# Lobby service robot for bank branches

**Who it is for**
- Branch managers whose staff spend the day answering simple questions in the hall.
- A wheeled greeter with a screen, a head that turns and nods, and two simple arms for gestures. It talks, shows offers and points the way.

**Business**
- 200 a year. Middle-priced: cost matters, but it represents the bank.
- We assemble and test in-house. Regional suppliers cover moulding, casting, machining, sheet metal, forming, printing, painting and circuit boards.

**Size and running**
- Passes an 800 mm doorway; at most 1,450 mm tall and 55 kg.
- 8 hours on a charge at 24 V and 50 W average.
- At least 0.45 m/s; crosses 8 mm sills.
- Without power it stands still on a 1:12 ramp, yet staff can push it away.

**Gestures**
- Each arm goes from hanging to pointing forward within 2 seconds. It carries nothing.
- The head turns 50° each way and nods 12° each way.

**Safety**
- Stops when it touches someone, and before a stair edge, even on a mopped floor.
- No moving joint may trap a child's finger.
- Emergency stop to ISO 13850.
- A 50 N push at the middle of the head may rock it, but must not tip it over.
- A drink spilt on top must not reach the electronics.

**Must fit**
- Our charging dock: two contacts one above the other, 30 mm apart, centred 122 mm above the floor, with an infrared beacon between them.
- The banks' offers, laid out for a 10.1 inch 16:10 touchscreen.

**Service**
- A technician changes the battery or the computer on site without dismantling the body.

## Design

## What the hall asks

A tall, light machine among people is mainly a stability problem. The middle of the head comes 1,138 mm above the floor, so a 50 N push there makes 57 N m. The doorway limits the base to about 700 mm, and I plan for 45 kg, or 441 N. The other hard cases are a sill, a ramp without power, and a stair edge on a wet floor.

## One stiff axle under a tall body

Two driven wheels turn the robot on the spot, and castors keep it level. If the wheels are fixed rigidly, a dip in the floor leaves them hanging between the castors, so they need springs.

Springing each wheel separately is the usual answer, and it fails here. The castors stand only 68 mm either side of the centre. With about 200 N on them they resist 14 N m, and the body would lean until the springs met their stops.

So both wheels sit on one stiff axle that trails from two pivots. It can rise and fall, but it cannot roll against the body. The tyres bear about 240 N on a 440 mm track: 240 × 0.22 + 14 = 67 N m, or 59 N at the head before a wheel lifts.

The axle is two 12 mm aluminium carriers tied by a 40 × 20 beam. Each coil spring is squeezed from 141 to 116 mm at 5.7 N/mm, giving 143 N. Rubber pads allow 9.5 mm each way at the wheels.

## Pull, brakes and the stair edge

The pivots lie 150 mm ahead of the wheels and 90 mm high, so pulling forward presses the tyres down by 90/150 of the pull. At the driver's limit of 125 N they bear 240 + 75 = 315 N, which grips at a friction of 0.4. The gearmotors could pull more: 2 × 7.6 N m / 0.0825 m = 184 N. At 60 rpm a 165 mm wheel gives 0.52 m/s.

Braking forward unloads the tyres. If a mopped floor gives a friction of 0.3, they hold 0.3 × 240 / (1 + 0.3 × 0.6) = 61 N, and 45 kg stops in 0.52² × 45 / (2 × 61) = 100 mm. Six drop sensors look outward, 17° down from 39 mm. Straight ahead they see the floor 198 mm before the trailing front castors reach it, which leaves 0.19 s for sensing.

Spring-applied brakes hold 0.06 × 50 = 3 N m at each wheel. At the full 55 kg, a 1:12 ramp asks 45 N × 0.0825 / 2 = 1.9 N m. A knob on the back frees both brakes through a cable, with or without power.

## The skin is the bumper

A separate bumper ring would use up doorway width. Instead the skirt hangs on six rubber mounts, gives 7 mm and works four switches. Above it the shells' hems stand on rubber mounts too, and give about 2 mm before they press a contact edge round the deck. The rear hatch does so as well: screwed hard to the deck, it would leave 33° that feel no touch. Eleven sonars and a depth camera slow the robot first.

The skins are ABS, 3 mm round the body and 2.5 mm on its top, the head and the arms, vacuum formed, routed and painted. Injection moulds of this size would not pay back at 200 a year, and hand-laid glass fibre costs labour on every set. Forming leaves uneven walls, so printed blocks are bonded inside in a master frame. The frame places their screws, not the formed wall. Silver strips 25 mm wide hide the front seams and the margins by which the panels are held for routing.

## A frame that needs no skin

A 6 mm base plate, a 4 mm deck and a 6 mm shoulder plate are laser-cut aluminium. Four sawn 30 × 30 profiles join deck to shoulders. A welded frame would need a fixture and straightening; these pieces take their squareness from sawn ends. With the switches and the computer plugged in loose, wheels, shoulders and neck can be run and tested before a shell goes on.

## Arms with one joint

Pointing and waving need one axis, so an elbow would only add weight and another place to trap fingers. Each arm is a hollow fin reaching 304 mm. I estimate 1 kg; even with all of it at half reach it asks 1.5 N m. A geared stepper gives 3.5 N m at 60°/s.

A coupling slips at 3.8 N m, about 12.5 N at the tip, so a caught hand can push the fin away. A 150 N sideways pull at the tip puts 150 × 304 / 27 = 1,690 N on each 6002, against 2,850 N static. The same force against the end stop is worse: the stop pin is met only 25 mm from the axis, just outboard of the outer bearing, and loads that bearing to about 3,300 N, past its rating. The stop must sit further from the axis, or the bearing grow, and then be tested. The steel shaft is hollow at its outer end for the shoulder light's lead.

## A neck that gives way

For turning, a 3.8 kg head at a 0.2 m radius has 0.15 kg m². Reaching 60°/s in half a second takes 0.3 N m; the drive is rated for 2. A 30-tooth steel pinion drives a 120-tooth acetal gear, which slips on its hub at 2.4 N m. The neck sleeve runs in two 50 × 65 bearings, and the head's leads pass its bore.

For nodding, the head's weight some 50 mm ahead of the axis asks 1.9 N m. A worm gearmotor rated for 3.5 holds it without power, and its coupling slips at 3.8. Cheeks and guards are round about the nod axis, so a hood follows them with a 2 mm gap.

Bearing housings, the yoke and the hubs of head and arms are turned or milled aluminium; shafts and wheel hubs are C45 steel. The neck's guards, and the blocks and rails bonded into the shells, are printed in ABS.

## Power and leads

A bought 24 V, 20 Ah pack holds 480 Wh against the 400 Wh asked. Two relays in series feed the drives. The stop buttons on back and front are wired in series, and each has one contact for each relay. The computers stay on. Looms run up the posts in clips and through grommets, and most leads end in plugs.

## Assembly and service

The axle is squared on a surface plate, then screwed to the base from below. Springs, battery, deck, posts and electronics follow, then the shoulder plate with its drives, and the neck. The whole front goes on with its screen, camera and stop button; then come back, sides, top, head, fins and skirt, and last the computer and the rear hatch. Behind the rear hatch the side shells stand 201 mm apart, enough for the 180 mm battery and for the computer, 192 mm over its ears.

## Check against the brief

- **Doorway:** met, about 700 mm wide against 800.
- **Height:** met, 1,320 mm of 1,450 with the head tipped fully back.
- **Mass:** to be tested; 45 kg is an estimate until the first one is weighed.
- **Eight hours:** met on paper with a new pack, with a sixth of the charge to spare. Ageing will use that up, so a larger pack or a replacement date has to be settled.
- **Speed:** met, 0.52 m/s against 0.45.
- **8 mm sill:** to be tested. A 25 mm castor radius asks 1.08 times the front pair's load, about 108 N of the 125 N.
- **Ramp:** met, 3 N m at each wheel against 1.9.
- **Pushing away:** to be tested. The knob frees the brakes, but the wheels still turn the motors through 50:1. The push this takes must be worked out; if it is too much, the hubs need a release.
- **Arms:** met on paper; 90° takes 1.5 s, and starting and stopping in 0.25 s each adds 0.25 s: 1.75 s of the 2 allowed.
- **Head:** met, 60° and 15° each way against 50° and 12°.
- **Contact and stair edge:** to be tested. The contact edge leaves out only 4°, or 24 mm, at a seam beside the hatch. I reckon on 4 N/mm sideways for each of the hatch's two mounts, so its hem meets the edge, 2.4 mm further in, at 2 × 4 × 2.4 = 19 N. The depth camera looks only ahead, so the robot backs slowly.
- **Fingers:** to be tested. At the ends of the nod the head nearly meets the top cover; a sensing strip there must halt it.
- **Emergency stop:** to be tested. With only the button on the back, someone in front would have to reach round. A second one sits on the chest, 660 mm above the floor and 727 − 660 = 67 mm below the screen's edge, within reach of whoever uses the screen and wired in series with the first, though children may press it for fun. Neither has the standard's yellow background in the model yet, and the stop circuit's performance level is still to be calculated.
- **50 N push:** to be tested. I expect it to overturn from about 60 N, but a pair of castors may lift below 50 N fore and aft. That much rocking is allowed; the centre of gravity has yet to be worked out, and ballast added low down if it falls short. 
- **Spilt drink:** to be tested. The top slopes forward, and a 5 mm lip rings the neck. The head's 1 mm seam is open and needs a gasket.
- **Dock and screen:** met; contacts 30 mm apart, centred at 122 mm, with the receiver between; a 16:10 picture, 218 × 136 mm, fits the 230 × 146 mm screen.
- **Battery and computer:** met, through the hatch. The screen and shoulder drives need the head and shells off.
- **Cost:** not costed.

Two more points stay open. A fin sinks when power goes, since its shoulder has no brake; it needs one, or a damper. And some sockets on the joint board are alike, so a swapped plug shows only in the test; they must be keyed.

design.py (build123d, millimetres) builds the pieces and their assembly, and ends with product, the parts list, where each made piece names the folder of its shop programs. Its other words: bodies: what moves as one, the first standing still; joins: how the copies of a body hold; joints: a tree, each at 0 in the pose drawn; stops: copies that meet at the end of a range; couples: gears, screws, belts and cables; rolls: how it runs on the floor; springs: their two ends; cables: drawn only; order: each copy with the way it comes from, and how far; show: about six seconds of the product at work; along: threaded on before the wire is fixed; yearly: how many are made in a year; spec: the ratings, loads, sizes and flows of such a product; drives: what moves each axis; tolerances: datums, sizes and fits that matter, by piece. Part 1 of 5:

FILE: design.py
"""Bank lobby service robot: a sprung two-wheel base, a bell body, two fins and a head that turns and nods. It faces -y; its left is +x."""

from functools import cache
from math import acos, asin, atan, cos, degrees, hypot, pi, radians, sin, sqrt, tan

from build123d import *


SIDES = (1, -1)  # left, right
LOW = (Align.CENTER, Align.CENTER, Align.MIN)
HIGH = (Align.CENTER, Align.CENTER, Align.MAX)
DOWN, UP = (0, 0, -1), (0, 0, 1)
PITCH = {3: 0.5, 4: 0.7, 5: 0.8, 6: 1, 8: 1.25}  # ISO 261 coarse
CLEAR = {3: 3.4, 4: 4.5, 5: 5.5, 6: 6.6, 8: 9}  # ISO 273 medium
LEAD = 0.5  # lead-in chamfer
FIT = 0.02  # the 6002 bearings are pressed into N7 seats by their outer rings; the g6 journals slide in, with a bearing compound

# Body skin
WALL = 3
SEAM = 1  # gap between shells
BOND = 0.15  # glue line
SHELL_HOLE = 5.5  # M4, with room for the shells to grow
# Guide rows: height, half width, y of the widest place, front y, back y, fullness behind, and four points round the chest
BODY_ROWS = [
    (30, 344, 0, -344, 344, 2, None),
    (100, 346, 0, -346, 346, 2, None),
    (170, 348, 0, -348, 348, 2, None),
    (240, 351, 0, -351, 351, 2, None),
    (310, 350, 0, -350, 350, 2, None),
    (390, 332, -6, -339, 326, 2, None),
    (470, 309, -10, -322, 298, 2, None),
    (550, 285, -6, -306, 276, 2, ((90, -299), (165, -252), (228, -182), (270, -98))),
    (620, 267, 2, -300, 260, 2, ((92, -297), (152, -257), (203, -176), (249, -92))),
    (670, 256, 10, -299, 251, 2, ((94, -299), (147, -276), (187, -178), (236, -88))),
    (697, 251, 14, -301, 246, 2, ((95, -301), (144, -298), (181, -180), (230, -84))),
    (730, 245, 19, -270, 241, 2, ((95, -270), (145, -270), (177, -168), (224, -76))),
    (790, 234, 28, -213, 231, 2.1, ((95, -213), (144, -213), (172, -136), (215, -56))),
    (850, 221, 40, -156, 222, 2.2, ((92, -156), (134, -156), (166, -96), (204, -30))),
    (910, 208, 58, -99, 214, 2.4, ((64, -99), (118, -82), (162, -44), (194, 4))),
    (970, 196, 84, -50, 208, 2.7, ((60, -48), (114, -32), (156, -2), (185, 38))),
    (1030, 188, 100, -20, 204, 2.8, ((58, -18), (110, -2), (150, 26), (178, 60))),
    (1090, 182, 110, 0, 200, 2.8, ((56, 2), (106, 16), (146, 42), (172, 74))),
]
SKIN_HEIGHTS = range(120, 1021, 18)
HEM_Z, WAIST_Z = 166, 512  # lower edge of the shells; seam across the front and back panels
ARCH_Z, ARCH_FOOT, ARCH_TOP = 193, 90, 62  # the skirt rises over each wheel
BACK_HALF, SHOULDER_HOLE = 100, 38
TRIM_VIEW = 55  # the front seam is drawn as seen from this far round the body
TRIM_LINE = [(-211, 150), (-209, 297), (-195, 416), (-173, 505), (-147, 582), (-122, 636), (-93, 679), (-51, 727), (9, 789), (79, 859), (143, 923), (218, 1000)]
TRIM_W, TRIM_T = 25, 2.5
TRIM_END = ((160, 950), (210, 968))
TOP_Z, TOP_SLOPE, TOP_LEVEL = 952, 0.35, 987  # the top's height on the centre line, its rise to the rear, and where it levels off
RIM_H, RIM_EDGE, RIM_LAP = 18, 6, 8  # the top cover's rim; the shells end this far under the top
CHEST_TIP = 72  # y where the chest panel ends under the rim
DISH_R, DISH_C, DISH_AT, DISH_FLOOR, NECK_HOLE = 280, 180, (0, 10, 1119), 948.5, 102  # the hollow under the head
LIP_D, LIP_W, LIP_H = 116, 4, 5  # a lip round the neck: what is spilt in the hollow runs off over the chest
# A sensing strip under the hollow's rim feels a hand there before the head can close on it
PINCH_SENSOR, PINCH_STRIP = (30, 18, 8), [(104, 30), (124, 34), (140, 56), (146, 90), (136, 120), (116, 145), (62, 176), (0, 187)]
PINCH_AT = (0, 76, DISH_FLOOR - TRIM_T - BOND - PINCH_SENSOR[2])
# Skirt rows: height, radius, y of the centre
SKIRT_ROWS = [(42, 293, 16), (72, 314, 10), (102, 328, 5), (132, 338, 2), (162, 344, 0), (192, 347, 0), (222, 350, 0)]
SKIRT_Z, SKIRT_Y, SKIRT_EDGE, SKIRT_OPENING = 42, 16, 12, 260
SKIRT_SCREW_R, SKIRT_SCREW_ANGLES = 268, (52, 90, 128, -128, -90, -52)
SKIRT_GAP, SKIRT_GIVE = 4, 7  # under the shells; the skirt is the low bumper, and gives this far on its rubber mounts
CASTOR_NOTCH, DROP_NOTCH, DROP_NOTCH_R = 50, 20, 254  # radii, in the edge of the skirt's opening
GLOW_R, GLOW_W, GLOW_H, GLOW_LEAD_R, GLOW_LEAD_ANGLE, LEAD_HOLE = 285, 10, 6, 234, 32, 12
SONAR_D, SONAR_Z, SONAR_ANGLES = 24, 135, (0, 39, 90, 128, 165, -165, -128, -90, -39)
SONAR_AIM = 18  # each jacket turns its beam: level from the skirt, forward from the flanks
FLANK_SONAR = (185, 545)  # x, z
SCREEN_W, SCREEN_H, SCREEN_TILT, SCREEN_DEEP = 230, 146, 46.5, 14
SCREEN_R, SCREEN_GAP, SCREEN_TAPE = 3.5, 1.3, 2  # foam tape round the screen's edge, squeezed by 35%, seals the gap
SCREEN = Plane((0, -222.5, 780), (1, 0, 0), (0, -sin(radians(SCREEN_TILT)), cos(radians(SCREEN_TILT))))
LENS_D, LENS_SLOT, LENS_UP, LENS_X = 16, 24, 115, (-41, 13, 41)  # depth camera, above the screen
CAMERA_DIP, CAMERA_BODY, CAMERA_L, BARREL_D = 10, (108, 20, 16), 36, 10  # it looks ahead, from 35 degrees down to 19 up
GASKET_T, GASKET_FREE = 2, 3  # foam between the camera and the bezel that closes its slots
SHIELD_Z, SHIELD_W, SHIELD_H = 576, 56, 56

# Head
HEAD_R, HEAD_C, HEAD_Z, HEAD_WALL = 272, 168, 1138, 2.5
HEAD_YAW, HEAD_NOD = 4, 3
VISOR_TILT, VISOR_LOW, VISOR_GAP = 25, -17, 0.3
VISOR_EDGE = [(0, VISOR_LOW), (70, VISOR_LOW), (130, VISOR_LOW), (172, VISOR_LOW), (195, -16), (207, -3), (213, 32), (204, 68), (180, 92), (143, 107), (85, 115), (0, 117)]  # x, z
EYE_ANGLE, EYE_R, EYE_Z, EYE_W, EYE_H, EYE_DEEP = 36, 226, 24, 104, 30, 18
EYE_EDGE = [(0, -17), (20, -16), (35, -12), (41, 0), (35, 12), (20, 16), (0, 17)]
FACE_CAMERA_Z, PEEP_W, PEEP_H, PEEP_T = 27, 26, 24, 2  # the camera has a clear window in the visor
NECK_SLOT = [(0, -180), (44, -152), (68, -88), (84, 0), (80, 80), (48, 140), (0, 156)]
HEAD_SCREW_R, HEAD_SCREW_ANGLES, HEAD_SCREW_OFF, HEAD_ACCESS = 246, (66, 135, -135, -66), 10, 8
MIC_ANGLE, MIC_Z, MIC_HOLE, MIC_RINGS = 81, 30, 2.5, ((0, 1), (6.5, 6), (11, 12))  # the grille's rings: radius, holes
MASK_LAP, MASK_T, MASK_LENS, MASK_DEEP = 7, 1.5, 30, HEAD_WALL + 0.2
COLLAR_ROWS = [(928, 46, 46, 0), (950, 47, 48, 1), (975, 53, 61, 13), (1005, 62, 80, 30)]  # height, half width, half length, y

# Fins
SHOULDER_Y, SHOULDER_Z = 52, 794
FIN_X, FIN_FLARE = 267, 11  # the parting plane at the shoulder, and its lean
FIN_POSE = (-9, 100)
FIN_RANGE = (-20, 110)
FIN_EDGE = [(-97, 6), (-52, -62), (40, -90), (150, -80), (262, -52), (304, -4), (268, 45), (160, 96), (40, 105), (-58, 78)]  # along the fin, rearward
FIN_CROWN, FIN_BACK, FIN_WALL, FIN_FLAT = 42, 10, 2.5, 44
RING_D, RING_BORE, RING_T = 78, 50, 3
FIN_SCREW = (270, -8)
BOSS_D, BOSS_FLANGE, BOSS_BORE, BOSS_X, BOSS_FLOOR, BOSS_SHELF = 64, 87, 53, 243, 5, 10
RING_Z, RING_PLAY, DIFFUSER_T = FIN_CROWN - FIN_WALL, 0.4, 2

# Base
WHEEL_D, WHEEL_W, TRACK = 165, 40, 440
AXLE_Z = WHEEL_D / 2
MOTOR_X, MOTOR_RISE, MOTOR_SIDE, MOTOR_PCD, MOTOR_BOSS = 174, 13, 80, 94, 34  # 80 mm gearhead with an offset shaft
MOTOR_L, BRAKE_L, WELL_X = 116, 38, 16  # gearhead and motor; brake and encoder behind them; where their well begins
SHAFT_D, KEY_W, KEYWAY_TO = 15, 5, 9.8  # DIN 6885 key 5 x 5
# Both drive wheels sit on one stiff axle that trails from two pivots, so the body cannot lean sideways on its springs.
CARRIER_T, CARRIER_HALF, ARM_END, ARM_ROOT = 12, 42, 11, 2.5
PIVOT_Y, PIVOT_Z, PIVOT_D, PIVOT_L, PIVOT_THREAD, PIVOT_HEAD = -150, 90, 10, 16, 13, (16, 7)  # ISO 7379 shoulder screw, M8
BUSH_D, BUSH_FLANGE, END_PLAY, PIVOT_BLOCK_W, PIVOT_FOOT = 12, (18, 1), 0.2, 44, 14
PIVOT_X = MOTOR_X + CARRIER_T + END_PLAY + BUSH_FLANGE[1]
BEAM_W, BEAM_H, BEAM_Y, BEAM_HOLE, BEAM_PITCH = 40, 20, -65, 17, 26
GUIDE_X, GUIDE_D, GUIDE_TOP_D, STOP_PAD_T, TRAVEL = 152, 12, 20, 8, 6  # the beam runs TRAVEL each way to a rubber pad: 9.5 at the wheels
SWING = round(degrees(atan(TRAVEL / (BEAM_Y - PIVOT_Y + GUIDE_TOP_D / 2))), 1)
SPRING_D, SPRING_WIRE, SPRING_COILS, SPRING_FREE = 29, 3, 8, 141
SPRING_Z = PIVOT_Z + BEAM_H
HUB_AT, HUB_FLANGE, HUB_SEAT, HUB_END, HUB_PCD = 12, 27, 35, 43, 46  # from the gearhead's face
BASE_Z, BASE_T, BASE_R, BASE_Y = 70, 6, 296, 10
BASE_TOP = BASE_Z + BASE_T
CASTORS = [(68, -195), (-68, -195), (68, 227), (-68, 227)]  # as far fore and aft as they can swivel inside the light strip
BATTERY, BATTERY_Y, STRAP_W, STRAP_FOOT, STRAP_HOLE = (180, 135, 85), 128, 50, 22, 5.5
PAD_T, PAD_FREE = 6.5, 10  # the foam is squeezed by 35%
DROP_ANGLES, DROP_R, DROP_Z, DROP_LEAN = (-40, 0, 40, 140, 180, -140), 258, 39, 17
DROP_D, DROP_L, DROP_HOLDER_W, DROP_EARS, DROP_LEAD = 12, 18, 18, [(17, 9), (-17, 9)], (0, 32)
MOUNT_D, MOUNT_H, MOUNT_PLATE, MOUNT_STUD, MOUNT_NUT = 15, BASE_Z - SKIRT_Z - WALL, 1.5, 10, 6  # the rubber mounts of skirt and shells
# The strikers are bonded into the skirt in a jig that is pinned in its six screw holes. Jig, screws and switch stray by 1.6 in all:
# a switch opens after 0.8 to 4 of the 4.9 or more that its striker can move.
BUMPER_ANGLES, BUMPER_PLAY, STRIKER_W, STRIKER_H, STRIKER_DEEP = (22, 135, -135, -22), 2, 30, 14, 11
BUMPER_BODY, BUMPER_NOSE, BUMPER_TIP, BUMPER_HOLES = (49, 24, 17.5), 18.5, 7, [(12.7, 33.5), (-12.7, 33.5)]  # Z-size basic switch
DECK_Z, DECK_T, DECK_R = 226, 4, 338
DECK_TOP = DECK_Z + DECK_T
DECK_SPACERS = [(side * x, y) for x, y in ((150, -205), (184, 62), (55, 268)) for side in SIDES]
# The shells are the high bumper. Their widest belt stands on rubber mounts and gives inward, 2 onto a pressure-sensitive edge round the deck's rim.
EDGE_OUT, EDGE_H, EDGE_FLANGE, EDGE_ANGLE, EDGE_ARC = 6.5, 10, (6, 2), 160, 356  # its two ends meet at a seam beside the hatch
BLOCK_R, BLOCK_H, BLOCK_ANGLES, HATCH_BLOCK_ANGLES = 325, 14, (9, -9, 40, 90, 140, -40, -90, -140), (170, -170)
CHARGER_Z, CONTACT_L, CONTACT_W, CONTACT_T, CONTACT_Y, CONTACT_PITCH, SWITCH_ANGLE = 122, 110, 14, 2, 350, 30, 148
STUD_X, STUD_L, STUD_BOSS_D, STUD_BOSS_L, CHARGER_HOLE, NUT_T, LUG_T, LUG_L = 40, 35, 11.5, 23, 12.5, 3.2, 1.6, 14  # M4
RECEIVER_D, RECEIVER_L = 12, 24  # finds the dock's infrared beacon
# Boxed units: place, size, and the spacing of their four M4 ears
UNITS = {
    "Wheel driver": ((0, -131, BASE_TOP), (130, 70, 32), (142, 50)),
    "Charge guard": ((-150, 115, BASE_TOP), (44, 30, 20), (56, 20)),
    "Converter": ((0, -235, DECK_TOP), (130, 70, 34), (142, 50)),
    "Base controller": ((0, -150, DECK_TOP), (130, 70, 28), (142, 50)),
    "Amplifier": ((0, 270, DECK_TOP), (60, 50, 24), (72, 34)),
}

# Frame and electronics
POST, POST_PORT, POSTS = 30, 6.8, [(130, -80), (-130, -80), (130, 120), (-130, 120)]
SHELF_Z, SHELF_T = 762, 6
SHELF_TOP = SHELF_Z + SHELF_T
SHEET_T, BEND_R = 2, 2
TRAY_Y, TRAY_Z, TRAY_W, TRAY_H, TRAY_LIP, TRAY_SCREWS = POSTS[0][1] - POST / 2, 505, 290, 440, 18, (-190, 0, 190)
COMPUTER, COMPUTER_Z, COMPUTER_EARS, CLINCH_HOLE = (170, 130, 48), 375, (182, 90), 5.4  # it comes out through the hatch
BOARD_T, STANDOFF_H = 1.6, 10
POWER_BOARD, POWER_Z, JOINT_BOARD, JOINT_Z = (150, 90), 525, (150, 100), 645
POWER_PLUGS = {"battery": (-52, -34), "wheels": (50, -34), "converter": (-52, 34), "logic": (-36, 34), "brakes": (-23, 34), "stop": (-6, 34), "monitor": (20, 34), "front stop": (35, 34), "joints": (50, 34)}
JOINT_PLUGS = {"supply": (52, -38), "logic": (34, -40), "host": (-50, -40), "left fin": (-52, 40), "yaw": (-17, 40), "pitch": (17, 40), "right fin": (52, 40),
               "left fin index": (-64, -4), "yaw index": (4, -6), "pitch index": (17, -6), "pinch": (30, -6), "right fin index": (43, -6)}
GROMMET_HOLE, DECK_GROMMETS, SHELF_GROMMETS = 40, [(60, -10), (-60, -10)], [(0, -10), (105, -25), (-105, -25)]
RAIL_X, RAIL_W, RAIL_FOOT_Y, SCREEN_SCREWS = 70, 26, -188, (-45, 50)
SIDE_BLOCK_SCREWS, BACK_BLOCK_SCREWS = [(172, 100), (160, 135)], [(30, 194), (-30, 194)]
BAFFLE_Y, BAFFLE_T, SPEAKERS, SPEAKER_SINK, FAN_Z, FAN_HOLES = 208, 9, [(40, 700), (-40, 700)], 67.5, 612, 71.5
FAN_T, FAN_HOLE, FAN_PILOT, GUARD_T = 25, 4.3, 2.8, 1.5
VENTS = [*((x, z + 9 * k) for x, z in SPEAKERS for k in range(-2, 3)), *((x, FAN_Z + 9 * k) for x in (28, -28) for k in range(-3, 4))]
HATCH_VENTS, VENT_L, VENT_W = [(x, 300 + 9 * k) for x in (28, -28) for k in range(-3, 4)], 48, 4
STOP_Z, FRONT_STOP_Z, STOP_HOLE = 812, 660, 22.3  # IEC 60947-5-1 panel hole
# A knob on the back frees both wheel brakes for as long as it is pulled, with or without power: its sheath bears on one lever and its wire draws the other
RELEASE_Z, LEVER_AT, LEVER_D, LEVER_L, LEVER_EYE = 546, MOTOR_L + 12, 6, 56, 51
RING_BOARD_D, RING_SCREWS, SHIELD_SCREWS, SHIELD_CUP_Y = 72, [(0, 31), (0, -31)], [(5, 29), (5, -29)], -278
INSERT_D, INSERT_L, PILOT = 5, 8, 2.3
CLIP_T, CLIP_LEGS, CLIP_W, CLIP_TAB, CLIP_HEIGHTS = 1.2, 2.6, 10, 8, (400, 660)  # P-clips: the screw stands CLIP_TAB from the cable

# Shoulder drive, in distances from the centre line
GEARBOX_X, BRACKET_T, GEARBOX_PCD, GEARBOX_PILOT = 96, 8, 32, 25
CLUTCH_X, CLUTCH_D, CLUTCH_L, CLUTCH_HUB_D, CLUTCH_HUB_L, CLUTCH_END, SHAFT_X = 108, 45, 55, 30, 12, 11.98, 136
CLUTCH_SLIP = 3.8  # N m: over the 3.5 that the gears are rated for, and under their peaks of 4.5 and 5.5
JOURNAL_X = CLUTCH_X + CLUTCH_L
DOWEL_D, DOWEL_L = 4, 12  # ISO 2338: two locate each piece that carries a bearing or a gearbox
HOUSING_X, HOUSING_L, HOUSING_W, BRACKET_W = 166, 36, 72, 54
HOUSING_H = 2 * (SHOULDER_Z - SHELF_TOP)
BEARING_D, BEARING_W, BEARING_LIP = 32, 9, 27  # 6002
BEARING_SEAT, JOURNAL = BEARING_D - FIT, SHAFT_D - FIT
WIRE_HOLE_X, FIN_HUB_X, KEY_X, KEY_L, SHAFT_END, FIN_HUB_PCD = 218, 223, 238, 25, 254, 41
KEY_FLOOR, CLIP_GROOVE, WIRE_BORE, WIRE_HOLE = 4.5, (14.3, 1.1), (6, 38), 5
WAVE_WASHER = (9, 4.3, 0.5)  # DIN 137; it keeps the hub's screws tight as the boss creeps
PIN_D, PIN_L, FIN_PIN_L, PIN_OFF, BUFFER_D, BUFFER_H = 8, 24, 40, 7, 12, 10
PIN_HOLE, STRETCH = 7.97, 0.3  # the pins' holes are reamed small; the sleeves are stretched on
FIN_OVERRUN, YAW_OVERRUN, NOD_OVERRUN = 2, 5, 1
# Behind each clutch an inductive sensor gives the joint its zero: on a fin's stop pin, a dimple in the neck sleeve, the flank of the head hub
INDEX_D, INDEX_L, INDEX_HOLE, INDEX_GAP = 6.5, 30, 6.6, 1
FIN_INDEX_R, YAW_INDEX_ANGLE, YAW_INDEX_Z, YAW_DIMPLE, NOD_INDEX = 25, 110, 860, (8, 2), (16, -38)

# Neck
YAW_RANGE, NOD_RANGE = 60, 15
NECK_Z, NECK_T, NECK_SPACERS, COVER_SPACERS = 838, 6, [(70, -50), (-70, -50), (70, 100), (-70, 100)], [(42, 48), (-42, 48)]
NECK_TOP = NECK_Z + NECK_T
YAW_BORE, YAW_D, YAW_W, YAW_LOW, YAW_HIGH = 50, 65, 7, 840, 880  # 6810
YAW_SEAT, YAW_JOURNAL = YAW_D + 0.02, YAW_BORE - 0.02  # H7 and g6, with a bearing compound that lets go under a puller
NECK_HOUSING_D, NECK_SPIGOT, NECK_SCREW_R = 100, 72, 41
SLEEVE_D, SLEEVE_BORE, SLEEVE_TOP, GEAR_SCREW_R = 58, 36, 931, 21.5
MODULE, GEAR_TEETH, PINION_TEETH, BACKLASH, GEAR_Z, GEAR_W = 1, 120, 30, 0.1, 821, 8
GEAR_BORE, GEAR_FLANGE, GEAR_RELIEF = 50, 74, 80
FINGER_T, FINGER_W, FINGER_R, FINGER_LIFT = 0.6, 14, 43, 0.7  # six fingers press the gear on its hub with 180 N; it slips at 2.4 N m, between the drive's rated 2 and peak 3.5
YAW_MOTOR_Y, YAW_MOTOR_PCD, YAW_MOTOR_PILOT, YAW_MOTOR_RECESS, PINION_BORE = MODULE * (GEAR_TEETH + PINION_TEETH) / 2, 22, 16.1, (29, 2), 6
YAW_MOTOR_Z = NECK_TOP - YAW_MOTOR_RECESS[1]
YOKE_Z, YOKE_T, YOKE_D, YOKE_HALF, YOKE_HOLE, YOKE_SCREW_R, YOKE_SCREW_ANGLES = SLEEVE_TOP, 30, 82, 27, 28, 22.5, (20, 100, -100, -20)
YOKE_SPIGOT, YOKE_ACCESS = (SLEEVE_BORE - 0.1, 3), 11  # a driver reaches the yoke's screws through the head frame, and the head lifts off whole
NOD_Y, NOD_DROP = 25, 34  # the pitch axis, behind and under the head's centre
NOD_Z = HEAD_Z - NOD_DROP
CHEEK_T, CHEEK_BORE, CHEEK_R, CHEEK_ARC, CHEEK_TOP = 12, (8, 4.5), 41, 30, 27  # cheeks and guards are round about the pitch axis, up to CHEEK_ARC above it
WORM_ANGLE, WORM_HOLES = -28, [(35, 15), (35, -15), (-13, 15), (-13, -15)]
WORM_STANDOFF, WORM_PLATE_T, WORM_BOSS, WORM_FEET, WORM_BORE = CLUTCH_L + 3, 4, 13, [(-30, 0), (20, 26), (20, -26)], (10, 5.5)
WORM_X = YOKE_HALF + CHEEK_T + WORM_STANDOFF + WORM_PLATE_T
HEAD_LOOM, HEAD_LOOM_HOLE = (0, -43.5), 25
TIE_D, TIE_SLEEVE, TIE_DROP, TAIL_FLANK = 12, 16, 37, 26  # the head hub's tail swings between two tie bars
NIP_EDGE, NIP_WALL, NIP_PLAY = [(26, -55), (44, -43), (44, -33)], 2, 0.2  # half the inside of the guard round tail and tie bars
# A hood under the head frame shuts in all that the frame closes on; its lip keeps the same small gap to cheeks and guards through the nod
HOOD_GAP, HOOD_LIP_Z, HOOD_FRONT, HOOD_SCREWS = 2, 6, 51, [(60, -30), (-30, -30), (76, 72), (-45, 48)]
NOD_PIN_D, CROSS_PIN_D, HEAD_HUB_W, HEAD_HUB_L, HEAD_HUB_LOW, FRAME_T = 20, 5, 34, 50, 52, 6

# Swivel castor
CASTOR_D = 50  # wheel diameter
CASTOR_W = 20  # tread width
CASTOR_H = 70  # total height, floor to plate top
CASTOR_PL = 60  # plate length
CASTOR_PW = 60  # plate width
CASTOR_PT = 2  # plate thickness
CASTOR_HX = 48  # bolt holes apart, along the plate's length
CASTOR_HY = 48  # bolt holes apart, along its width
CASTOR_HOLE = 6.2  # bolt hole
CASTOR_OFF = 23  # axle behind the swivel axis
CASTOR_HUB = 25  # hub length, between the fork's legs
CASTOR_AXLE = 6  # axle bolt
CASTOR_T = 2  # fork sheet thickness
CASTOR_RACE = 40  # diameter of the swivel bearing
CASTOR_RH = 8  # height of the swivel bearing

# Loudspeaker
SPEAKER_W = 66  # frame's width, both ways
SPEAKER_DEEP = 33  # depth behind the flange
SPEAKER_CUT = 61  # cut-out
SPEAKER_PITCH = 53  # between the screw holes, both ways
SPEAKER_HOLE = 3.6  # screw hole
SPEAKER_TRAY = 19  # basket depth
SPEAKER_MAG = 45  # magnet diameter
SPEAKER_MAG_T = 8  # magnet thickness
SPEAKER_MAG_ID = 22  # magnet's hole
SPEAKER_PLATE = 3  # thickness of each steel plate at the magnet


# ---------------------------------------------------------------- skins

def blend(t, four):
    """A point on the smooth curve that four guide points steer."""
    weights = ((1 - t) ** 3, 3 * t**3 - 6 * t * t + 4, -3 * t**3 + 3 * t * t + 3 * t + 1, t**3)
    return tuple(sum(w * v for w, v in zip(weights, values)) / 6 for values in zip(*four))


@cache
def guide_ring(z, half, widest, front, back, full, chest):
    """Twenty guide points round one row of the body, from the front through the left."""
    grow, points = 3 / (2 + cos(pi / 10)), []
    for i in range(11):
        s, c = sin(i * pi / 10) * (i < 10), cos(i * pi / 10)
        if i >= 5:
            points.append((grow * half * s ** (2 / full), widest + grow * (back - widest) * abs(c) ** (2 / full)))
        else:
            points.append(((0, front), *chest)[i] if chest else (grow * half * s, widest + grow * (front - widest) * c))
    return points + [(-x, y) for x, y in points[9:0:-1]]


@cache
def body_ring(z, count=60):
    """Points round the skin at height z, from the middle of the back."""
    low, high = 1, len(BODY_ROWS) - 2
    for _ in range(30):
        row = (low + high) / 2
        near = BODY_ROWS[int(row) - 1:int(row) + 3]
        low, high = (row, high) if blend(row % 1, [r[:1] for r in near])[0] < z else (low, row)
    guides = [blend(row % 1, four) for four in zip(*(guide_ring(*r) for r in near))]
    turns = [10 + 20 * i / count for i in range(count)]
    return [Vector(*blend(u % 1, [guides[(int(u) + k) % 20] for k in (-1, 0, 1, 2)]), z) for u in turns]


def loop(points):
    return Wire([Edge.make_spline(list(points), periodic=True, parameters=list(range(len(points) + 1)))])


@cache
def bell(out=0.0):
    """The body as one solid, grown by out."""
    sections = []
    for z in SKIN_HEIGHTS:
        fine, points = body_ring(z, 240), []
        for i, above in enumerate(body_ring(z + 0.5)):
            way = (fine[4 * i + 1] - fine[4 * i - 1]).cross(Vector(UP)).normalized()
            points.append(fine[4 * i] + way * out * hypot(1, (above - fine[4 * i]).dot(way) / 0.5))
        sections.append(loop(points))
    return Solid.make_loft(sections)


def facing(at, normal):
    """A plane at a point of a skin, with its x level and its y upward."""
    return Plane(at, Vector(UP).cross(normal), normal)


def on_body(x, z, back=False):
    """The plane that touches the front or the back of the body at x, z."""
    ring, above = body_ring(z, 480), body_ring(z + 0.5, 480)
    i = next(i for i in range(480) if (ring[i].X <= x < ring[i - 1].X if back else ring[i - 1].X <= x < ring[i].X))
    along = ring[i] - ring[i - 1]
    at = ring[i - 1] + along * ((x - ring[i - 1].X) / along.X)
    normal = along.cross(above[i] - ring[i])
    return facing(at, Vector(normal.X * bool(x), normal.Y, normal.Z).normalized())


@cache
def skirt_line():
    """The skirt's rows as one curve of radius, y of the centre and height."""
    return Edge.make_spline([Vector(r, y, z) for z, r, y in SKIRT_ROWS], parameters=[row[0] for row in SKIRT_ROWS])


def skirt_at(z):
    """Radius and y of the centre at height z, and how fast each changes."""
    low, high = 0, 1
    for _ in range(24):
        at = skirt_line() @ (t := (low + high) / 2)
        low, high = (t, high) if at.Z < z else (low, t)
    way = skirt_line() % t
    return at.X, at.Y, way.X / way.Z, way.Y / way.Z


@cache
def bowl(out=0.0):
    """The skirt as one solid, grown by out."""
    with BuildPart() as solid:
        for z in (SKIRT_Z - out, *range(SKIRT_Z + 18, SKIRT_ROWS[-1][0], 18)):
            r, y, dr, dy = skirt_at(z)
            front, back = out * hypot(1, dr - dy), out * hypot(1, dr + dy)
            with BuildSketch(Plane((0, y + (back - front) / 2, z), (0, 1, 0), UP)):
                Circle(r + (front + back) / 2)
        loft()
        fillet(solid.faces().sort_by(Axis.Z)[0].edges(), SKIRT_EDGE + out)
    return solid.part


def on_skirt(angle, z):
    """The plane that touches the skirt at an angle from the front."""
    r, y, dr, dy = skirt_at(z)
    s, c = sin(radians(angle)), cos(radians(angle))
    return facing(Vector(r * s, y - r * c, z), Vector(s, -c, dy * c - dr).normalized())


@cache
def oval(radius, height, out=0.0):
    """An oval of revolution about z, grown by out."""
    turns = [pi * (k / 24 - 0.5) for k in range(25)]
    points = [Vector(radius * cos(t), height * sin(t)) + Vector(height * cos(t), radius * sin(t)).normalized() * out for t in turns]
    with BuildPart() as solid:
        with BuildSketch(Plane.YZ):
            with BuildLine():
                Spline(*points, tangents=((1, 0), (-1, 0)))
                Line(points[-1], points[0])
            make_face()
        revolve(axis=Axis.Z)
    return solid.part


def head(out=0.0):
    return oval(HEAD_R, HEAD_C, out)


def on_head(x, z):
    return Vector(x, -sqrt(HEAD_R**2 * (1 - (z / HEAD_C) ** 2) - x * x), z)


def on_brow(z):
    """The plane that touches the middle of the face at height z."""
    return facing(on_head(0, z), Vector(0, on_head(0, z).Y / HEAD_R**2, z / HEAD_C**2).normalized())


TRIM_PLANE = facing(Vector(), Vector(sin(radians(TRIM_VIEW)), -cos(radians(TRIM_VIEW))))
VISOR_PLANE = facing(Vector(), Vector(0, -cos(radians(VISOR_TILT)), sin(radians(VISOR_TILT))))


def smooth_face(points, grow=0.0, count=60):
    """The face inside a smooth closed curve through anticlockwise points, grown all round."""
    curve = Edge.make_spline([Vector(p) for p in 3 * points + points[:1]])
    return Face(loop([curve @ t + (curve % t).cross(Vector(UP)) * grow for t in ((1 + k / count) / 3 for k in range(count))]))


def both_sides(half):
    return [*half, *((-x, y) for x, y in half[-2:0:-1])]


def trim_points(aside):
    curve = Edge.make_spline([Vector(p) for p in TRIM_LINE])
    return [curve @ (k / 30) + (curve % (k / 30)).cross(Vector(UP)) * aside for k in range(31)]


def behind_seam(aside):
    """All that lies behind the front seam moved aside, on TRIM_PLANE."""
    points = trim_points(aside)
    with BuildSketch() as field:
        with BuildLine():
            Spline(*points)
            Polyline(points[-1], (points[-1].X, 1100), (450, 1100), (450, 100), (points[0].X, 100), points[0])
        make_face()
    return field.sketch


def trim_outline():
    (s0, z0), (s1, z1) = TRIM_END
    with BuildSketch() as band:
        with BuildLine():
            edges = [Spline(*trim_points(side * TRIM_W / 2)) for side in SIDES]
            for end in (0, 1):
                Line(edges[0] @ end, edges[1] @ end)
        make_face()
        Polygon((-300, HEM_Z), (300, HEM_Z), (300, z1), (s1, z1), (s0, z0), (-300, z0), align=None, mode=Mode.INTERSECT)
    return band.sketch


def prism(plane, sketch, start, end):
    """A sketch laid on a plane and drawn out from start to end."""
    return Compound([Solid.extrude(plane.offset(start) * face, plane.z_dir * (end - start)) for face in sketch.faces()])


def top_outline(under, knee=0):
    """All that lies above the body's top, lowered by under, as seen from the side."""
    with BuildSketch() as field:
        Polygon((-300, TOP_Z - under - 300 * TOP_SLOPE), ((TOP_LEVEL - TOP_Z) / TOP_SLOPE, TOP_LEVEL - under), (400, TOP_LEVEL - under), (400, 1100), (-300, 1100), align=None)
        if knee:
            fillet(field.vertices().sort_by_distance((100, TOP_LEVEL, 0))[0], knee)
    return field.sketch


def hem_outline(under=0, narrower=0):
    """All that lies below the shells' hem, lowered by under, as seen from the side."""
    hem, arch, foot, top = HEM_Z - under, ARCH_Z - under, ARCH_FOOT - narrower, ARCH_TOP - narrower
    with BuildSketch() as field:
        Polygon((-400, 0), (400, 0), (400, hem), (foot, hem), (top, arch), (-top, arch), (-foot, hem), (-400, hem), align=None)
    return field.sketch


def across(sketch):
    return prism(Plane.YZ, sketch, -400, 400)


def slab(x0, x1, y0, y1, z0, z1):
    return Solid.make_box(x1 - x0, y1 - y0, z1 - z0, Plane((x0, y0, z0)))


def shield_outline(grow=0.0):
    w, h = SHIELD_W / 2, SHIELD_H / 2
    with BuildSketch() as shield:
        with BuildLine():
            ThreePointArc((w, h - 6), (0, h), (-w, h - 6))
            ThreePointArc((-w, h - 6), (-w + 7, -8), (0, -h))
            ThreePointArc((0, -h), (w - 7, -8), (w, h - 6))
        make_face()
        fillet(shield.vertices(), 5)
        if grow:
            offset(amount=grow)
    return shield.sketch


def visor_outline(grow=0.0):
    seen = [VISOR_PLANE.to_local_coords(on_head(x, z)) for x, z in both_sides(VISOR_EDGE)]
    return smooth_face([(p.X, p.Y) for p in seen], grow, 120)


@cache
def fin_crown(inset=0.0):
    """The fin's outer swell, from its edge to the flat that carries the ring."""
    edge = smooth_face(FIN_EDGE).outer_wire()
    first, last = radians(5), radians(82)

    def point(way, turn):
        p = edge @ (way % 1)
        return p + (p.normalized() * FIN_FLAT - p) * ((cos(first) - cos(turn)) / (cos(first) - cos(last))) + Vector(0, 0, FIN_CROWN * (sin(turn) - sin(first)) / (sin(last) - sin(first)))

    sections = []
    for step in range(13):
        turn, points = first + (last - first) * step / 12, []
        for way in (k / 48 for k in range(48)):
            p = point(way, turn)
            normal = (point(way + 0.001, turn) - point(way - 0.001, turn)).cross(point(way, turn + 0.001) - p).normalized()
            if step == 0:
                normal = Vector(normal.X, normal.Y) / (1 - normal.Z**2)
            points.append(p - (Vector(normal.X, normal.Y, 1) if step == 12 else normal) * inset)
        sections.append(loop(points))
    return Solid.make_loft(sections)


@cache
def fin_back(inset=0.0):
    """The fin's flat inner side, with its rounded edge."""
    edge, sections = smooth_face(FIN_EDGE).outer_wire(), []
    r = FIN_BACK + 0.5 - inset
    first, last = asin(0.5 / r), radians(80)
    for step in range(6):
        turn = first + (last - first) * step / 5
        drop = FIN_BACK - inset if step == 5 else r * sin(turn) - 0.5
        sections.append(loop([edge @ (k / 48) - (edge % (k / 48)).cross(Vector(UP)) * (FIN_BACK + 0.5 - r * cos(turn)) - Vector(0, 0, drop) for k in range(48)]))
    return Solid.make_loft(sections)


@cache
def lid(inset=0.0):
    """The top of the body as a solid: rounded at its rim, hollowed under the head."""
    with BuildPart() as dish:
        with Locations(DISH_AT):
            add(oval(DISH_R, DISH_C, inset))
        split(bisect_by=Plane.XY.offset(DISH_FLOOR - inset))
    with BuildPart() as top:
        add(bell(BOND + TRIM_T - inset))
        add(slab(-300, 300, -300, 300, 865, 1000), mode=Mode.INTERSECT)
        add(across(top_outline(inset, 150 - inset)), mode=Mode.SUBTRACT)
        fillet([e for e in top.faces().filter_by(GeomType.BSPLINE)[0].edges() if e.bounding_box().min.Z > 880], RIM_EDGE - inset)
        add(dish.part, mode=Mode.SUBTRACT)
    return top.part


# ---------------------------------------------------------------- frames and hole lists

def seat(at, out=UP):
    """The place of a screw, or of any round piece: its z points along out."""
    return Plane(at, z_dir=out).location


def grid(width, length, x=0, y=0):
    return [(x + i * width / 2, y + j * length / 2) for i in SIDES for j in SIDES]


def polar(radius, angles, y=0):
    """Points at angles from the front (-y) toward the left (+x)."""
    return [(radius * sin(radians(a)), y - radius * cos(radians(a))) for a in angles]


def buffer_spots(radius, swing, middle=0):
    """Where two buffers stand, so that a stop pin meets them at the ends of its swing."""
    return polar(radius, [middle + side * (swing + degrees(asin((PIN_D + BUFFER_D) / 2 / radius))) for side in SIDES])


def clip_seat(at, out, toward, d):
    """The screw's place of a P-clip whose cable, d thick, lies over at; the loop lies toward from the screw."""
    return Plane(Vector(at) - Vector(toward) * (d / 2 + CLIP_TAB), toward, out).location


def dipped(at, angle):
    """A plane that faces forward, and down by an angle."""
    return facing(at, Vector(0, -cos(radians(angle)), -sin(radians(angle))))


def striker_seat(angle):
    """The foot of a striker's face, on the base plate's level; its y points inward."""
    skin = on_skirt(angle, BASE_TOP + BUMPER_BODY[2] / 2)
    return Pos(skin.origin.X, skin.origin.Y, BASE_TOP) * Rot(0, 0, angle) * Pos(0, STRIKER_DEEP)


def drilled(spots, along, d, depth, ream=False):
    return [{"at": tuple(at), "along": tuple(along), "d": d, "depth": depth, "ream": ream} for at in spots]


def tapped(spots, along, m, deep):
    """Metric holes with deep of thread, drilled three pitches further."""
    return [{**hole, "tap": m, "tap_depth": deep} for hole in drilled(spots, along, round(m - PITCH[m], 1), deep + 3 * PITCH[m])]


def level(points, z):
    return [(x, y, z) for x, y in points]


def hole_solids(holes):
    solids = []
    for hole in holes:
        plane, r = Plane(hole["at"], z_dir=hole["along"]), hole["d"] / 2
        mouth, deep = hole.get("tap", hole["d"]) / 2, hole.get("tap_depth", hole["depth"])
        outline = dict.fromkeys([(0, 0, -1), (mouth, 0, -1), (mouth, 0, deep), (r, 0, deep), (r, 0, hole["depth"]), (0, 0, hole["depth"] + 0.6 * r)])
        solids.append(plane * Solid.revolve(Face(Wire.make_polygon(list(outline))), 360, Axis.Z))
    return solids


DIAGONALS = (45, 135, -135, -45)
AXLES = [facing(Vector(side * MOTOR_X, 0, AXLE_Z), Vector(side, 0, 0)).location for side in SIDES]
CARRIERS = [AXLES[0], Pos(-2 * MOTOR_X - CARRIER_T, 0) * AXLES[0]]
PIVOTS = [facing(Vector(side * PIVOT_X, PIVOT_Y, PIVOT_Z), Vector(side, 0, 0)).location for side in SIDES]
GUIDES = [(side * GUIDE_X, BEAM_Y) for side in SIDES]
SHOULDER = Pos(0, SHOULDER_Y, SHOULDER_Z)
OUTWARD = [facing(Vector(), Vector(side, 0, 0)).location for side in SIDES]
SHOULDERS = [SHOULDER * out for out in OUTWARD]
FIN_SHAFTS = [SHOULDER * Rot(sum(FIN_RANGE) / 2 - pose, 0, 0) * out for pose, out in zip(FIN_POSE, OUTWARD)]
FIN_ROOTS = [SHOULDER * Rot(-pose, 0, 0) * Plane((0, 0, 0), DOWN, (side, 0, 0)).location for pose, side in zip(FIN_POSE, SIDES)]
FIN_LEAN = Pos(0, 0, FIN_X) * Rot(0, -FIN_FLARE, 0)
FINS = [root * FIN_LEAN for root in FIN_ROOTS]
YAW = Rot(0, 0, HEAD_YAW)
YOKE = YAW * Pos(0, NOD_Y, NOD_Z) * OUTWARD[0]
NOD = YOKE * Rot(0, 0, HEAD_NOD)
HEAD = YAW * Pos(0, NOD_Y, NOD_Z) * Rot(HEAD_NOD, 0, 0) * Pos(0, -NOD_Y, NOD_DROP)
PINION = Pos(0, YAW_MOTOR_Y, 0) * Rot(0, 0, 270 - (HEAD_YAW + 180 / GEAR_TEETH) * GEAR_TEETH / PINION_TEETH)
WORM = YOKE * Pos(0, 0, WORM_X) * Rot(0, 0, WORM_ANGLE)
TRAY = facing(Vector(0, TRAY_Y, TRAY_Z), Vector(0, 1, 0)).location
POWER, JOINTS = (TRAY * Pos(0, z - TRAY_Z, STANDOFF_H - SHEET_T) for z in (POWER_Z, JOINT_Z))
EYES = [Rot(0, 0, side * EYE_ANGLE) * facing(Vector(0, -EYE_R, EYE_Z), Vector(0, -1, 0)).location for side in SIDES]
MICS = [Rot(0, 0, side * MIC_ANGLE) * on_brow(MIC_Z).location for side in SIDES]
MIC_HOLES = [spot for radius, count in MIC_RINGS for spot in polar(radius, range(0, 360, 360 // count))]
PEEP = on_brow(FACE_CAMERA_Z)
HEAD_BLOCKS = [Rot(0, 0, angle - degrees(atan(HEAD_SCREW_OFF / HEAD_SCREW_R))) for angle in HEAD_SCREW_ANGLES]
CROWN_SCREWS, BOWL_SCREWS = ([tuple((at * Pos(side * HEAD_SCREW_OFF, -HEAD_SCREW_R)).position)[:2] for at in HEAD_BLOCKS] for side in SIDES)
SKIRT_SONARS = [on_skirt(angle, SONAR_Z) for angle in SONAR_ANGLES]
FLANK = on_body(*FLANK_SONAR)
FLANK_SONARS = [Plane(at, Vector(0, -1, 0).cross(out), out) for at, out in ([Vector(side * v.X, v.Y, v.Z) for v in (FLANK.origin, FLANK.z_dir)] for side in SIDES)]
CAMERA = dipped(SCREEN.from_local_coords((0, LENS_UP + WALL, -WALL)), CAMERA_DIP).offset(-CAMERA_L)
DROP_SEATS = [Pos(0, SKIRT_Y) * Rot(0, 0, angle) * Pos(0, -DROP_R, BASE_Z) for angle in DROP_ANGLES]
DROP_LENS = dipped(Vector(0, 0, DROP_Z - BASE_Z), DROP_LEAN)
STRIKERS = [striker_seat(angle) for angle in BUMPER_ANGLES]
BUMPERS = [at * Pos(0, BUMPER_PLAY + BUMPER_TIP / 2) for at in STRIKERS]
GLOW_END = Pos(0, SKIRT_Y) * Rot(0, 0, GLOW_LEAD_ANGLE)
GLOW_LEAD = polar(GLOW_LEAD_R, [GLOW_LEAD_ANGLE], SKIRT_Y)[0]
FIN_INDEXES = polar(FIN_INDEX_R, [180 + side * sum(FIN_RANGE) / 2 for side in SIDES])  # where the stop pin stands as the fin hangs: left, right
YAW_INDEX = Plane(Rot(0, 0, YAW_INDEX_ANGLE) * seat((0, -YAW_BORE / 2, YAW_INDEX_Z), (0, -1, 0)))
INDEXES = [at * Pos(0, 0, INDEX_GAP) for at in (
    *(at * seat((*spot, HOUSING_X + HOUSING_L + PIN_OFF - PIN_D / 2), DOWN) for at, spot in zip(SHOULDERS, FIN_INDEXES)), YAW_INDEX.location, YOKE * seat((*NOD_INDEX, -HEAD_HUB_W / 2), DOWN))]
SWITCH, SOCKET, STOP, SHIELD = on_skirt(SWITCH_ANGLE, SONAR_Z), on_skirt(-SWITCH_ANGLE, SONAR_Z), on_body(0, STOP_Z, True), on_body(0, SHIELD_Z)
RELEASE = on_body(0, RELEASE_Z, True)
FRONT_STOP = on_body(0, FRONT_STOP_Z).offset(0.2)  # the chest is slightly hollow here
SHIELD_LIGHT = Plane((0, SHIELD_CUP_Y + BOARD_T, SHIELD_Z - 3), DOWN, (0, -1, 0)).location
SPEAKER_SEATS = [facing(Vector(x, BAFFLE_Y - 0.8, z), Vector(0, 1, 0)).location for x, z in SPEAKERS]
HATCH_LUG = Plane(Rot(0, 0, 180) * on_body(0, DECK_TOP + MOUNT_H + BLOCK_H / 2, True).location)  # on the back's skin, turned to the front, where the block is drawn
HATCH_SCREWS = [*(on_body(side * 60, WAIST_Z - 11, True) for side in SIDES), *(Plane(Rot(0, 0, a) * HATCH_LUG.location) for a in HATCH_BLOCK_ANGLES)]
CHARGER = facing(Vector(0, CONTACT_Y, CHARGER_Z), Vector(0, 1, 0)).location
CONTACTS = [CHARGER * Pos(0, side * CONTACT_PITCH / 2) for side in SIDES]
CONTACT_STUDS = [(-side * STUD_X, 0) for side in SIDES]
STUDS = [at * Pos(spot) for spot in CONTACT_STUDS for at in CONTACTS]
LUGS = [at * Location((0, 0, -STUD_BOSS_L - NUT_T), (180, 0, 0)) for at in STUDS[:2]]

MOTOR_SCREWS = polar(MOTOR_PCD / 2, DIAGONALS, MOTOR_RISE)
WHEEL_SCREWS = polar(HUB_PCD / 2, DIAGONALS)
BEAM_SCREWS = [(BEAM_Y + side * BEAM_PITCH / 2, PIVOT_Z + BEAM_H / 2 - AXLE_Z) for side in SIDES]
PIVOT_FEET = [(side * PIVOT_FOOT, BASE_TOP - PIVOT_Z, CARRIER_T / 2) for side in SIDES]
PIVOT_SCREWS = [tuple((at * Pos(foot)).position)[:2] for at in PIVOTS for foot in PIVOT_FEET]
CASTOR_SCREWS = [spot for x, y in CASTORS for spot in grid(CASTOR_HY, CASTOR_HX, x, y)]
SKIRT_SCREWS = polar(SKIRT_SCREW_R, SKIRT_SCREW_ANGLES, SKIRT_Y)
STRAP_SCREWS = [(0, BATTERY_Y + side * (BATTERY[1] / 2 + STRAP_FOOT - 6)) for side in SIDES]
BATTERY_PINS = [(side * (BATTERY[0] / 2 + 1 + PIN_D / 2), BATTERY_Y) for side in SIDES]
DROP_SCREWS, DROP_LEADS, BUMPER_SCREWS = ([tuple((at * Pos(spot)).position)[:2] for at in places for spot in spots] for places, spots in ((DROP_SEATS, DROP_EARS), (DROP_SEATS, [DROP_LEAD]), (BUMPERS, BUMPER_HOLES)))
UNIT_SCREWS = {name: grid(*ears, *at[:2]) for name, (at, _, ears) in UNITS.items()}
MOUNT_SCREWS, BLOCK_SCREWS = polar(BLOCK_R, BLOCK_ANGLES), polar(BLOCK_R, HATCH_BLOCK_ANGLES)
TRAY_SPOTS = [(side * POSTS[0][0], z) for side in SIDES for z in TRAY_SCREWS]
COMPUTER_SCREWS = grid(*COMPUTER_EARS, 0, COMPUTER_Z - TRAY_Z)
BOARD_SCREWS = [spot for (w, h), z in ((POWER_BOARD, POWER_Z), (JOINT_BOARD, JOINT_Z)) for spot in grid(w - 10, h - 10, 0, z - TRAY_Z)]
RAIL_SCREWS = [(side * RAIL_X, RAIL_FOOT_Y) for side in SIDES]
SIDE_SCREWS = [(side * x, y) for side in SIDES for x, y in SIDE_BLOCK_SCREWS]
HOUSING_FEET = [(x, -HOUSING_H / 2, z) for x, z in grid(40, 18, 0, HOUSING_L / 2)]
BRACKET_FEET = [(side * 20, -HOUSING_H / 2, BRACKET_T / 2) for side in SIDES]
HOUSING_DOWELS, BRACKET_DOWELS = ([(side * x, -HOUSING_H / 2, length / 2) for side in SIDES] for x, length in ((30, HOUSING_L), (11, BRACKET_T)))
HOUSING_SCREWS, BRACKET_SCREWS, HOUSING_PINS, BRACKET_PINS = ([tuple((at * Pos(0, 0, x) * Pos(foot)).position)[:2] for at in SHOULDERS for foot in feet]
                                                              for x, feet in ((HOUSING_X, HOUSING_FEET), (GEARBOX_X, BRACKET_FEET), (HOUSING_X, HOUSING_DOWELS), (GEARBOX_X, BRACKET_DOWELS)))
GEARBOX_SCREWS, FIN_HUB_SCREWS = polar(GEARBOX_PCD / 2, DIAGONALS), polar(FIN_HUB_PCD / 2, DIAGONALS)
FIN_BUFFERS, YAW_BUFFERS = buffer_spots(27, (FIN_RANGE[1] - FIN_RANGE[0]) / 2 + FIN_OVERRUN, 180), buffer_spots(NECK_SCREW_R, YAW_RANGE + YAW_OVERRUN)
TIE_BARS = [(side * (TAIL_FLANK + TIE_SLEEVE / 2), -TIE_DROP) for side in SIDES]
NECK_SCREWS, GEAR_SCREWS = polar(NECK_SCREW_R, DIAGONALS), polar(GEAR_SCREW_R, range(0, 360, 60))
YAW_MOTOR_SCREWS, YOKE_SCREWS = polar(YAW_MOTOR_PCD / 2, DIAGONALS, YAW_MOTOR_Y), polar(YOKE_SCREW_R, YOKE_SCREW_ANGLES)
COLLAR_SCREWS = polar(35.5, (0, 180))
CHEEK_SCREWS, CHEEK_PINS = grid(20, 20, 0, YOKE_Z + YOKE_T / 2), [(side * 10, YOKE_Z + YOKE_T / 2) for side in SIDES]  # y, z
CHEEK_SPOTS, CHEEK_DOWELS = ([(y - NOD_Y, z - NOD_Z) for y, z in spots] for spots in (CHEEK_SCREWS, CHEEK_PINS))
WORM_STUDS = [tuple(Vector(spot).rotate(Axis.Z, WORM_ANGLE))[:2] for spot in WORM_FEET]

FRAME_SCREWS = grid(HEAD_HUB_W - 10, HEAD_HUB_L - 12)
EYE_SCREWS = [(side * (EYE_W / 2 + 4), 0) for side in SIDES]
EYE_FEET = [(x, FRAME_T / 2 - EYE_Z, EYE_DEEP / 2) for x, _ in EYE_SCREWS]
FACE_CAMERA_Y = -226
FACE_CAMERA_SCREWS = [(side * 11, FACE_CAMERA_Y) for side in SIDES]
EYE_SPOTS = [tuple((at * Pos(foot)).position)[:2] for at in EYES for foot in EYE_FEET]
SPACER_SIZES = {"Deck spacer": (16, DECK_Z - BASE_TOP, 6), "Neck spacer": (12, NECK_Z - SHELF_TOP, 5), "Cover spacer": (12, DISH_FLOOR - TRIM_T - NECK_TOP, 4),
                "Tie bar": (TIE_D, 2 * YOKE_HALF, 5), "Motor standoff": (12, WORM_STANDOFF, 5)}  # diameter, length, thread
LOOM_D, CABLE_D, LEAD_D = 10, 7, 3
FRONT_CLIPS = [Plane((x, y + POST / 2, z), (-x, 0, 0), (0, 1, 0)).location for z in CLIP_HEIGHTS for x, y in POSTS[:2]]
REAR_CLIPS = [Plane((x - side * POST / 2, y, CLIP_HEIGHTS[0]), (0, 1, 0), (-side, 0, 0)).location for side, (x, y) in zip(SIDES, POSTS[2:])]
WHEEL_CLIPS = [clip_seat((side * 92, -60, DECK_Z), DOWN, (-side, 0, 0), CABLE_D) for side in SIDES]
HOUSING_CLIP = clip_seat((0, HOUSING_H / 2, HOUSING_L / 2), (0, 1, 0), (1, 0, 0), LEAD_D)
FIN_CLIPS = [at * Pos(0, 0, HOUSING_X) * HOUSING_CLIP for at in SHOULDERS]
HEAD_CLIP = HEAD_BLOCKS[0] * clip_seat((-4, -110, FRAME_T / 2), UP, (-1, 0, 0), CABLE_D)


def through_skin(planes, d):
    return [hole for p in planes for hole in drilled([p.origin], -p.z_dir, d, 8)]


def pin_holes(spots):
    return drilled(spots, DOWN, PIN_HOLE, PIN_L - BUFFER_H + 2, True)


def dowel_holes(spots, along, depth=DOWEL_L / 2 + 2):
    return drilled(spots, along, DOWEL_D, depth, True)


def tapped_ends(length, m):
    return tapped([(0, 0, 0)], UP, m, 2 * m + 2) + tapped([(0, 0, length)], DOWN, m, 2 * m + 2)


HOLES = {
    "Base plate": tapped(level(CASTOR_SCREWS, BASE_T), DOWN, 6, BASE_T) + tapped(level(SKIRT_SCREWS + BUMPER_SCREWS + STRAP_SCREWS + UNIT_SCREWS["Wheel driver"] + UNIT_SCREWS["Charge guard"], BASE_T), DOWN, 4, BASE_T)
                  + tapped(level(DROP_SCREWS, BASE_T), DOWN, 3, BASE_T) + drilled(level(BATTERY_PINS, BASE_T), DOWN, PIN_HOLE, BASE_T + 2, True),
    "Deck": tapped(level([spot for name in ("Converter", "Base controller", "Amplifier") for spot in UNIT_SCREWS[name]] + [tuple(at.position)[:2] for at in WHEEL_CLIPS], DECK_T), DOWN, 4, DECK_T),
    "Shoulder plate": drilled(level(BRACKET_SCREWS, SHELF_T), DOWN, CLEAR[4], SHELF_T + 2) + tapped(level(SIDE_SCREWS + BACK_BLOCK_SCREWS, SHELF_T), DOWN, 4, SHELF_T)
                      + drilled(level(HOUSING_SCREWS + NECK_SPACERS + RAIL_SCREWS, SHELF_T), DOWN, CLEAR[5], SHELF_T + 2) + dowel_holes(level(HOUSING_PINS + BRACKET_PINS, SHELF_T), DOWN),
    "Neck plate": drilled(level(NECK_SPACERS, NECK_T), DOWN, CLEAR[5], NECK_T + 2) + drilled(level(NECK_SCREWS + COVER_SPACERS, NECK_T), DOWN, CLEAR[4], NECK_T + 2) + drilled(level(YAW_MOTOR_SCREWS, YAW_MOTOR_Z - NECK_Z), DOWN, CLEAR[3], NECK_T),
    "Post": tapped_ends(SHELF_Z - DECK_TOP, 8),
    "Guide post": tapped_ends(DECK_Z - BASE_TOP, 6),
    **{name: tapped_ends(length, m) for name, (_, length, m) in SPACER_SIZES.items()},
    "Wheel carrier": tapped([(PIVOT_Y, PIVOT_Z - AXLE_Z, CARRIER_T)], DOWN, 8, CARRIER_T) + drilled(level(MOTOR_SCREWS, CARRIER_T), DOWN, CLEAR[6], CARRIER_T + 1)
                     + drilled(level(BEAM_SCREWS, CARRIER_T), DOWN, CLEAR[8], CARRIER_T + 1),
    "Axle beam": [hole for side in SIDES for hole in tapped([(side * MOTOR_X, y - BEAM_Y, BEAM_H / 2) for y, _ in BEAM_SCREWS], (-side, 0, 0), 8, 15)]
                 + drilled([(x, 0, BEAM_H) for x, _ in GUIDES], DOWN, BEAM_HOLE, BEAM_H + 1),
    "Pivot block": drilled([(0, 0, CARRIER_T)], DOWN, BUSH_D, CARRIER_T + 2, True) + tapped(PIVOT_FEET, (0, 1, 0), 6, 13),
    "Wheel hub": tapped(level(WHEEL_SCREWS, HUB_SEAT), DOWN, 5, HUB_SEAT - HUB_FLANGE),
    "Shoulder housing": tapped(HOUSING_FEET, (0, 1, 0), 5, 11) + tapped([HOUSING_CLIP.position], (0, -1, 0), 4, 7) + pin_holes(level(FIN_BUFFERS, HOUSING_L))
                        + dowel_holes(HOUSING_DOWELS, (0, 1, 0)) + drilled(level(FIN_INDEXES, HOUSING_L), DOWN, INDEX_HOLE, HOUSING_L + 1),
    "Motor bracket": tapped(BRACKET_FEET, (0, 1, 0), 4, 11) + dowel_holes(BRACKET_DOWELS, (0, 1, 0)),
    "Shoulder shaft": drilled([(0, 10, HOUSING_X + HOUSING_L + PIN_OFF)], (0, -1, 0), PIN_HOLE, 22, True) + drilled([(0, 10, WIRE_HOLE_X)], (0, -1, 0), WIRE_HOLE, 10),
    "Fin hub": tapped(level(FIN_HUB_SCREWS, BOSS_X + BOSS_FLOOR + 6), DOWN, 4, 6) + tapped([(0, 15, KEY_X)], (0, -1, 0), 4, 6),
    "Neck housing": tapped(level(NECK_SCREWS, NECK_TOP), UP, 4, 11) + pin_holes(level(YAW_BUFFERS, YAW_HIGH)) + drilled([YAW_INDEX.offset((NECK_HOUSING_D - YAW_BORE) / 2).origin], -YAW_INDEX.z_dir, INDEX_HOLE, 22),
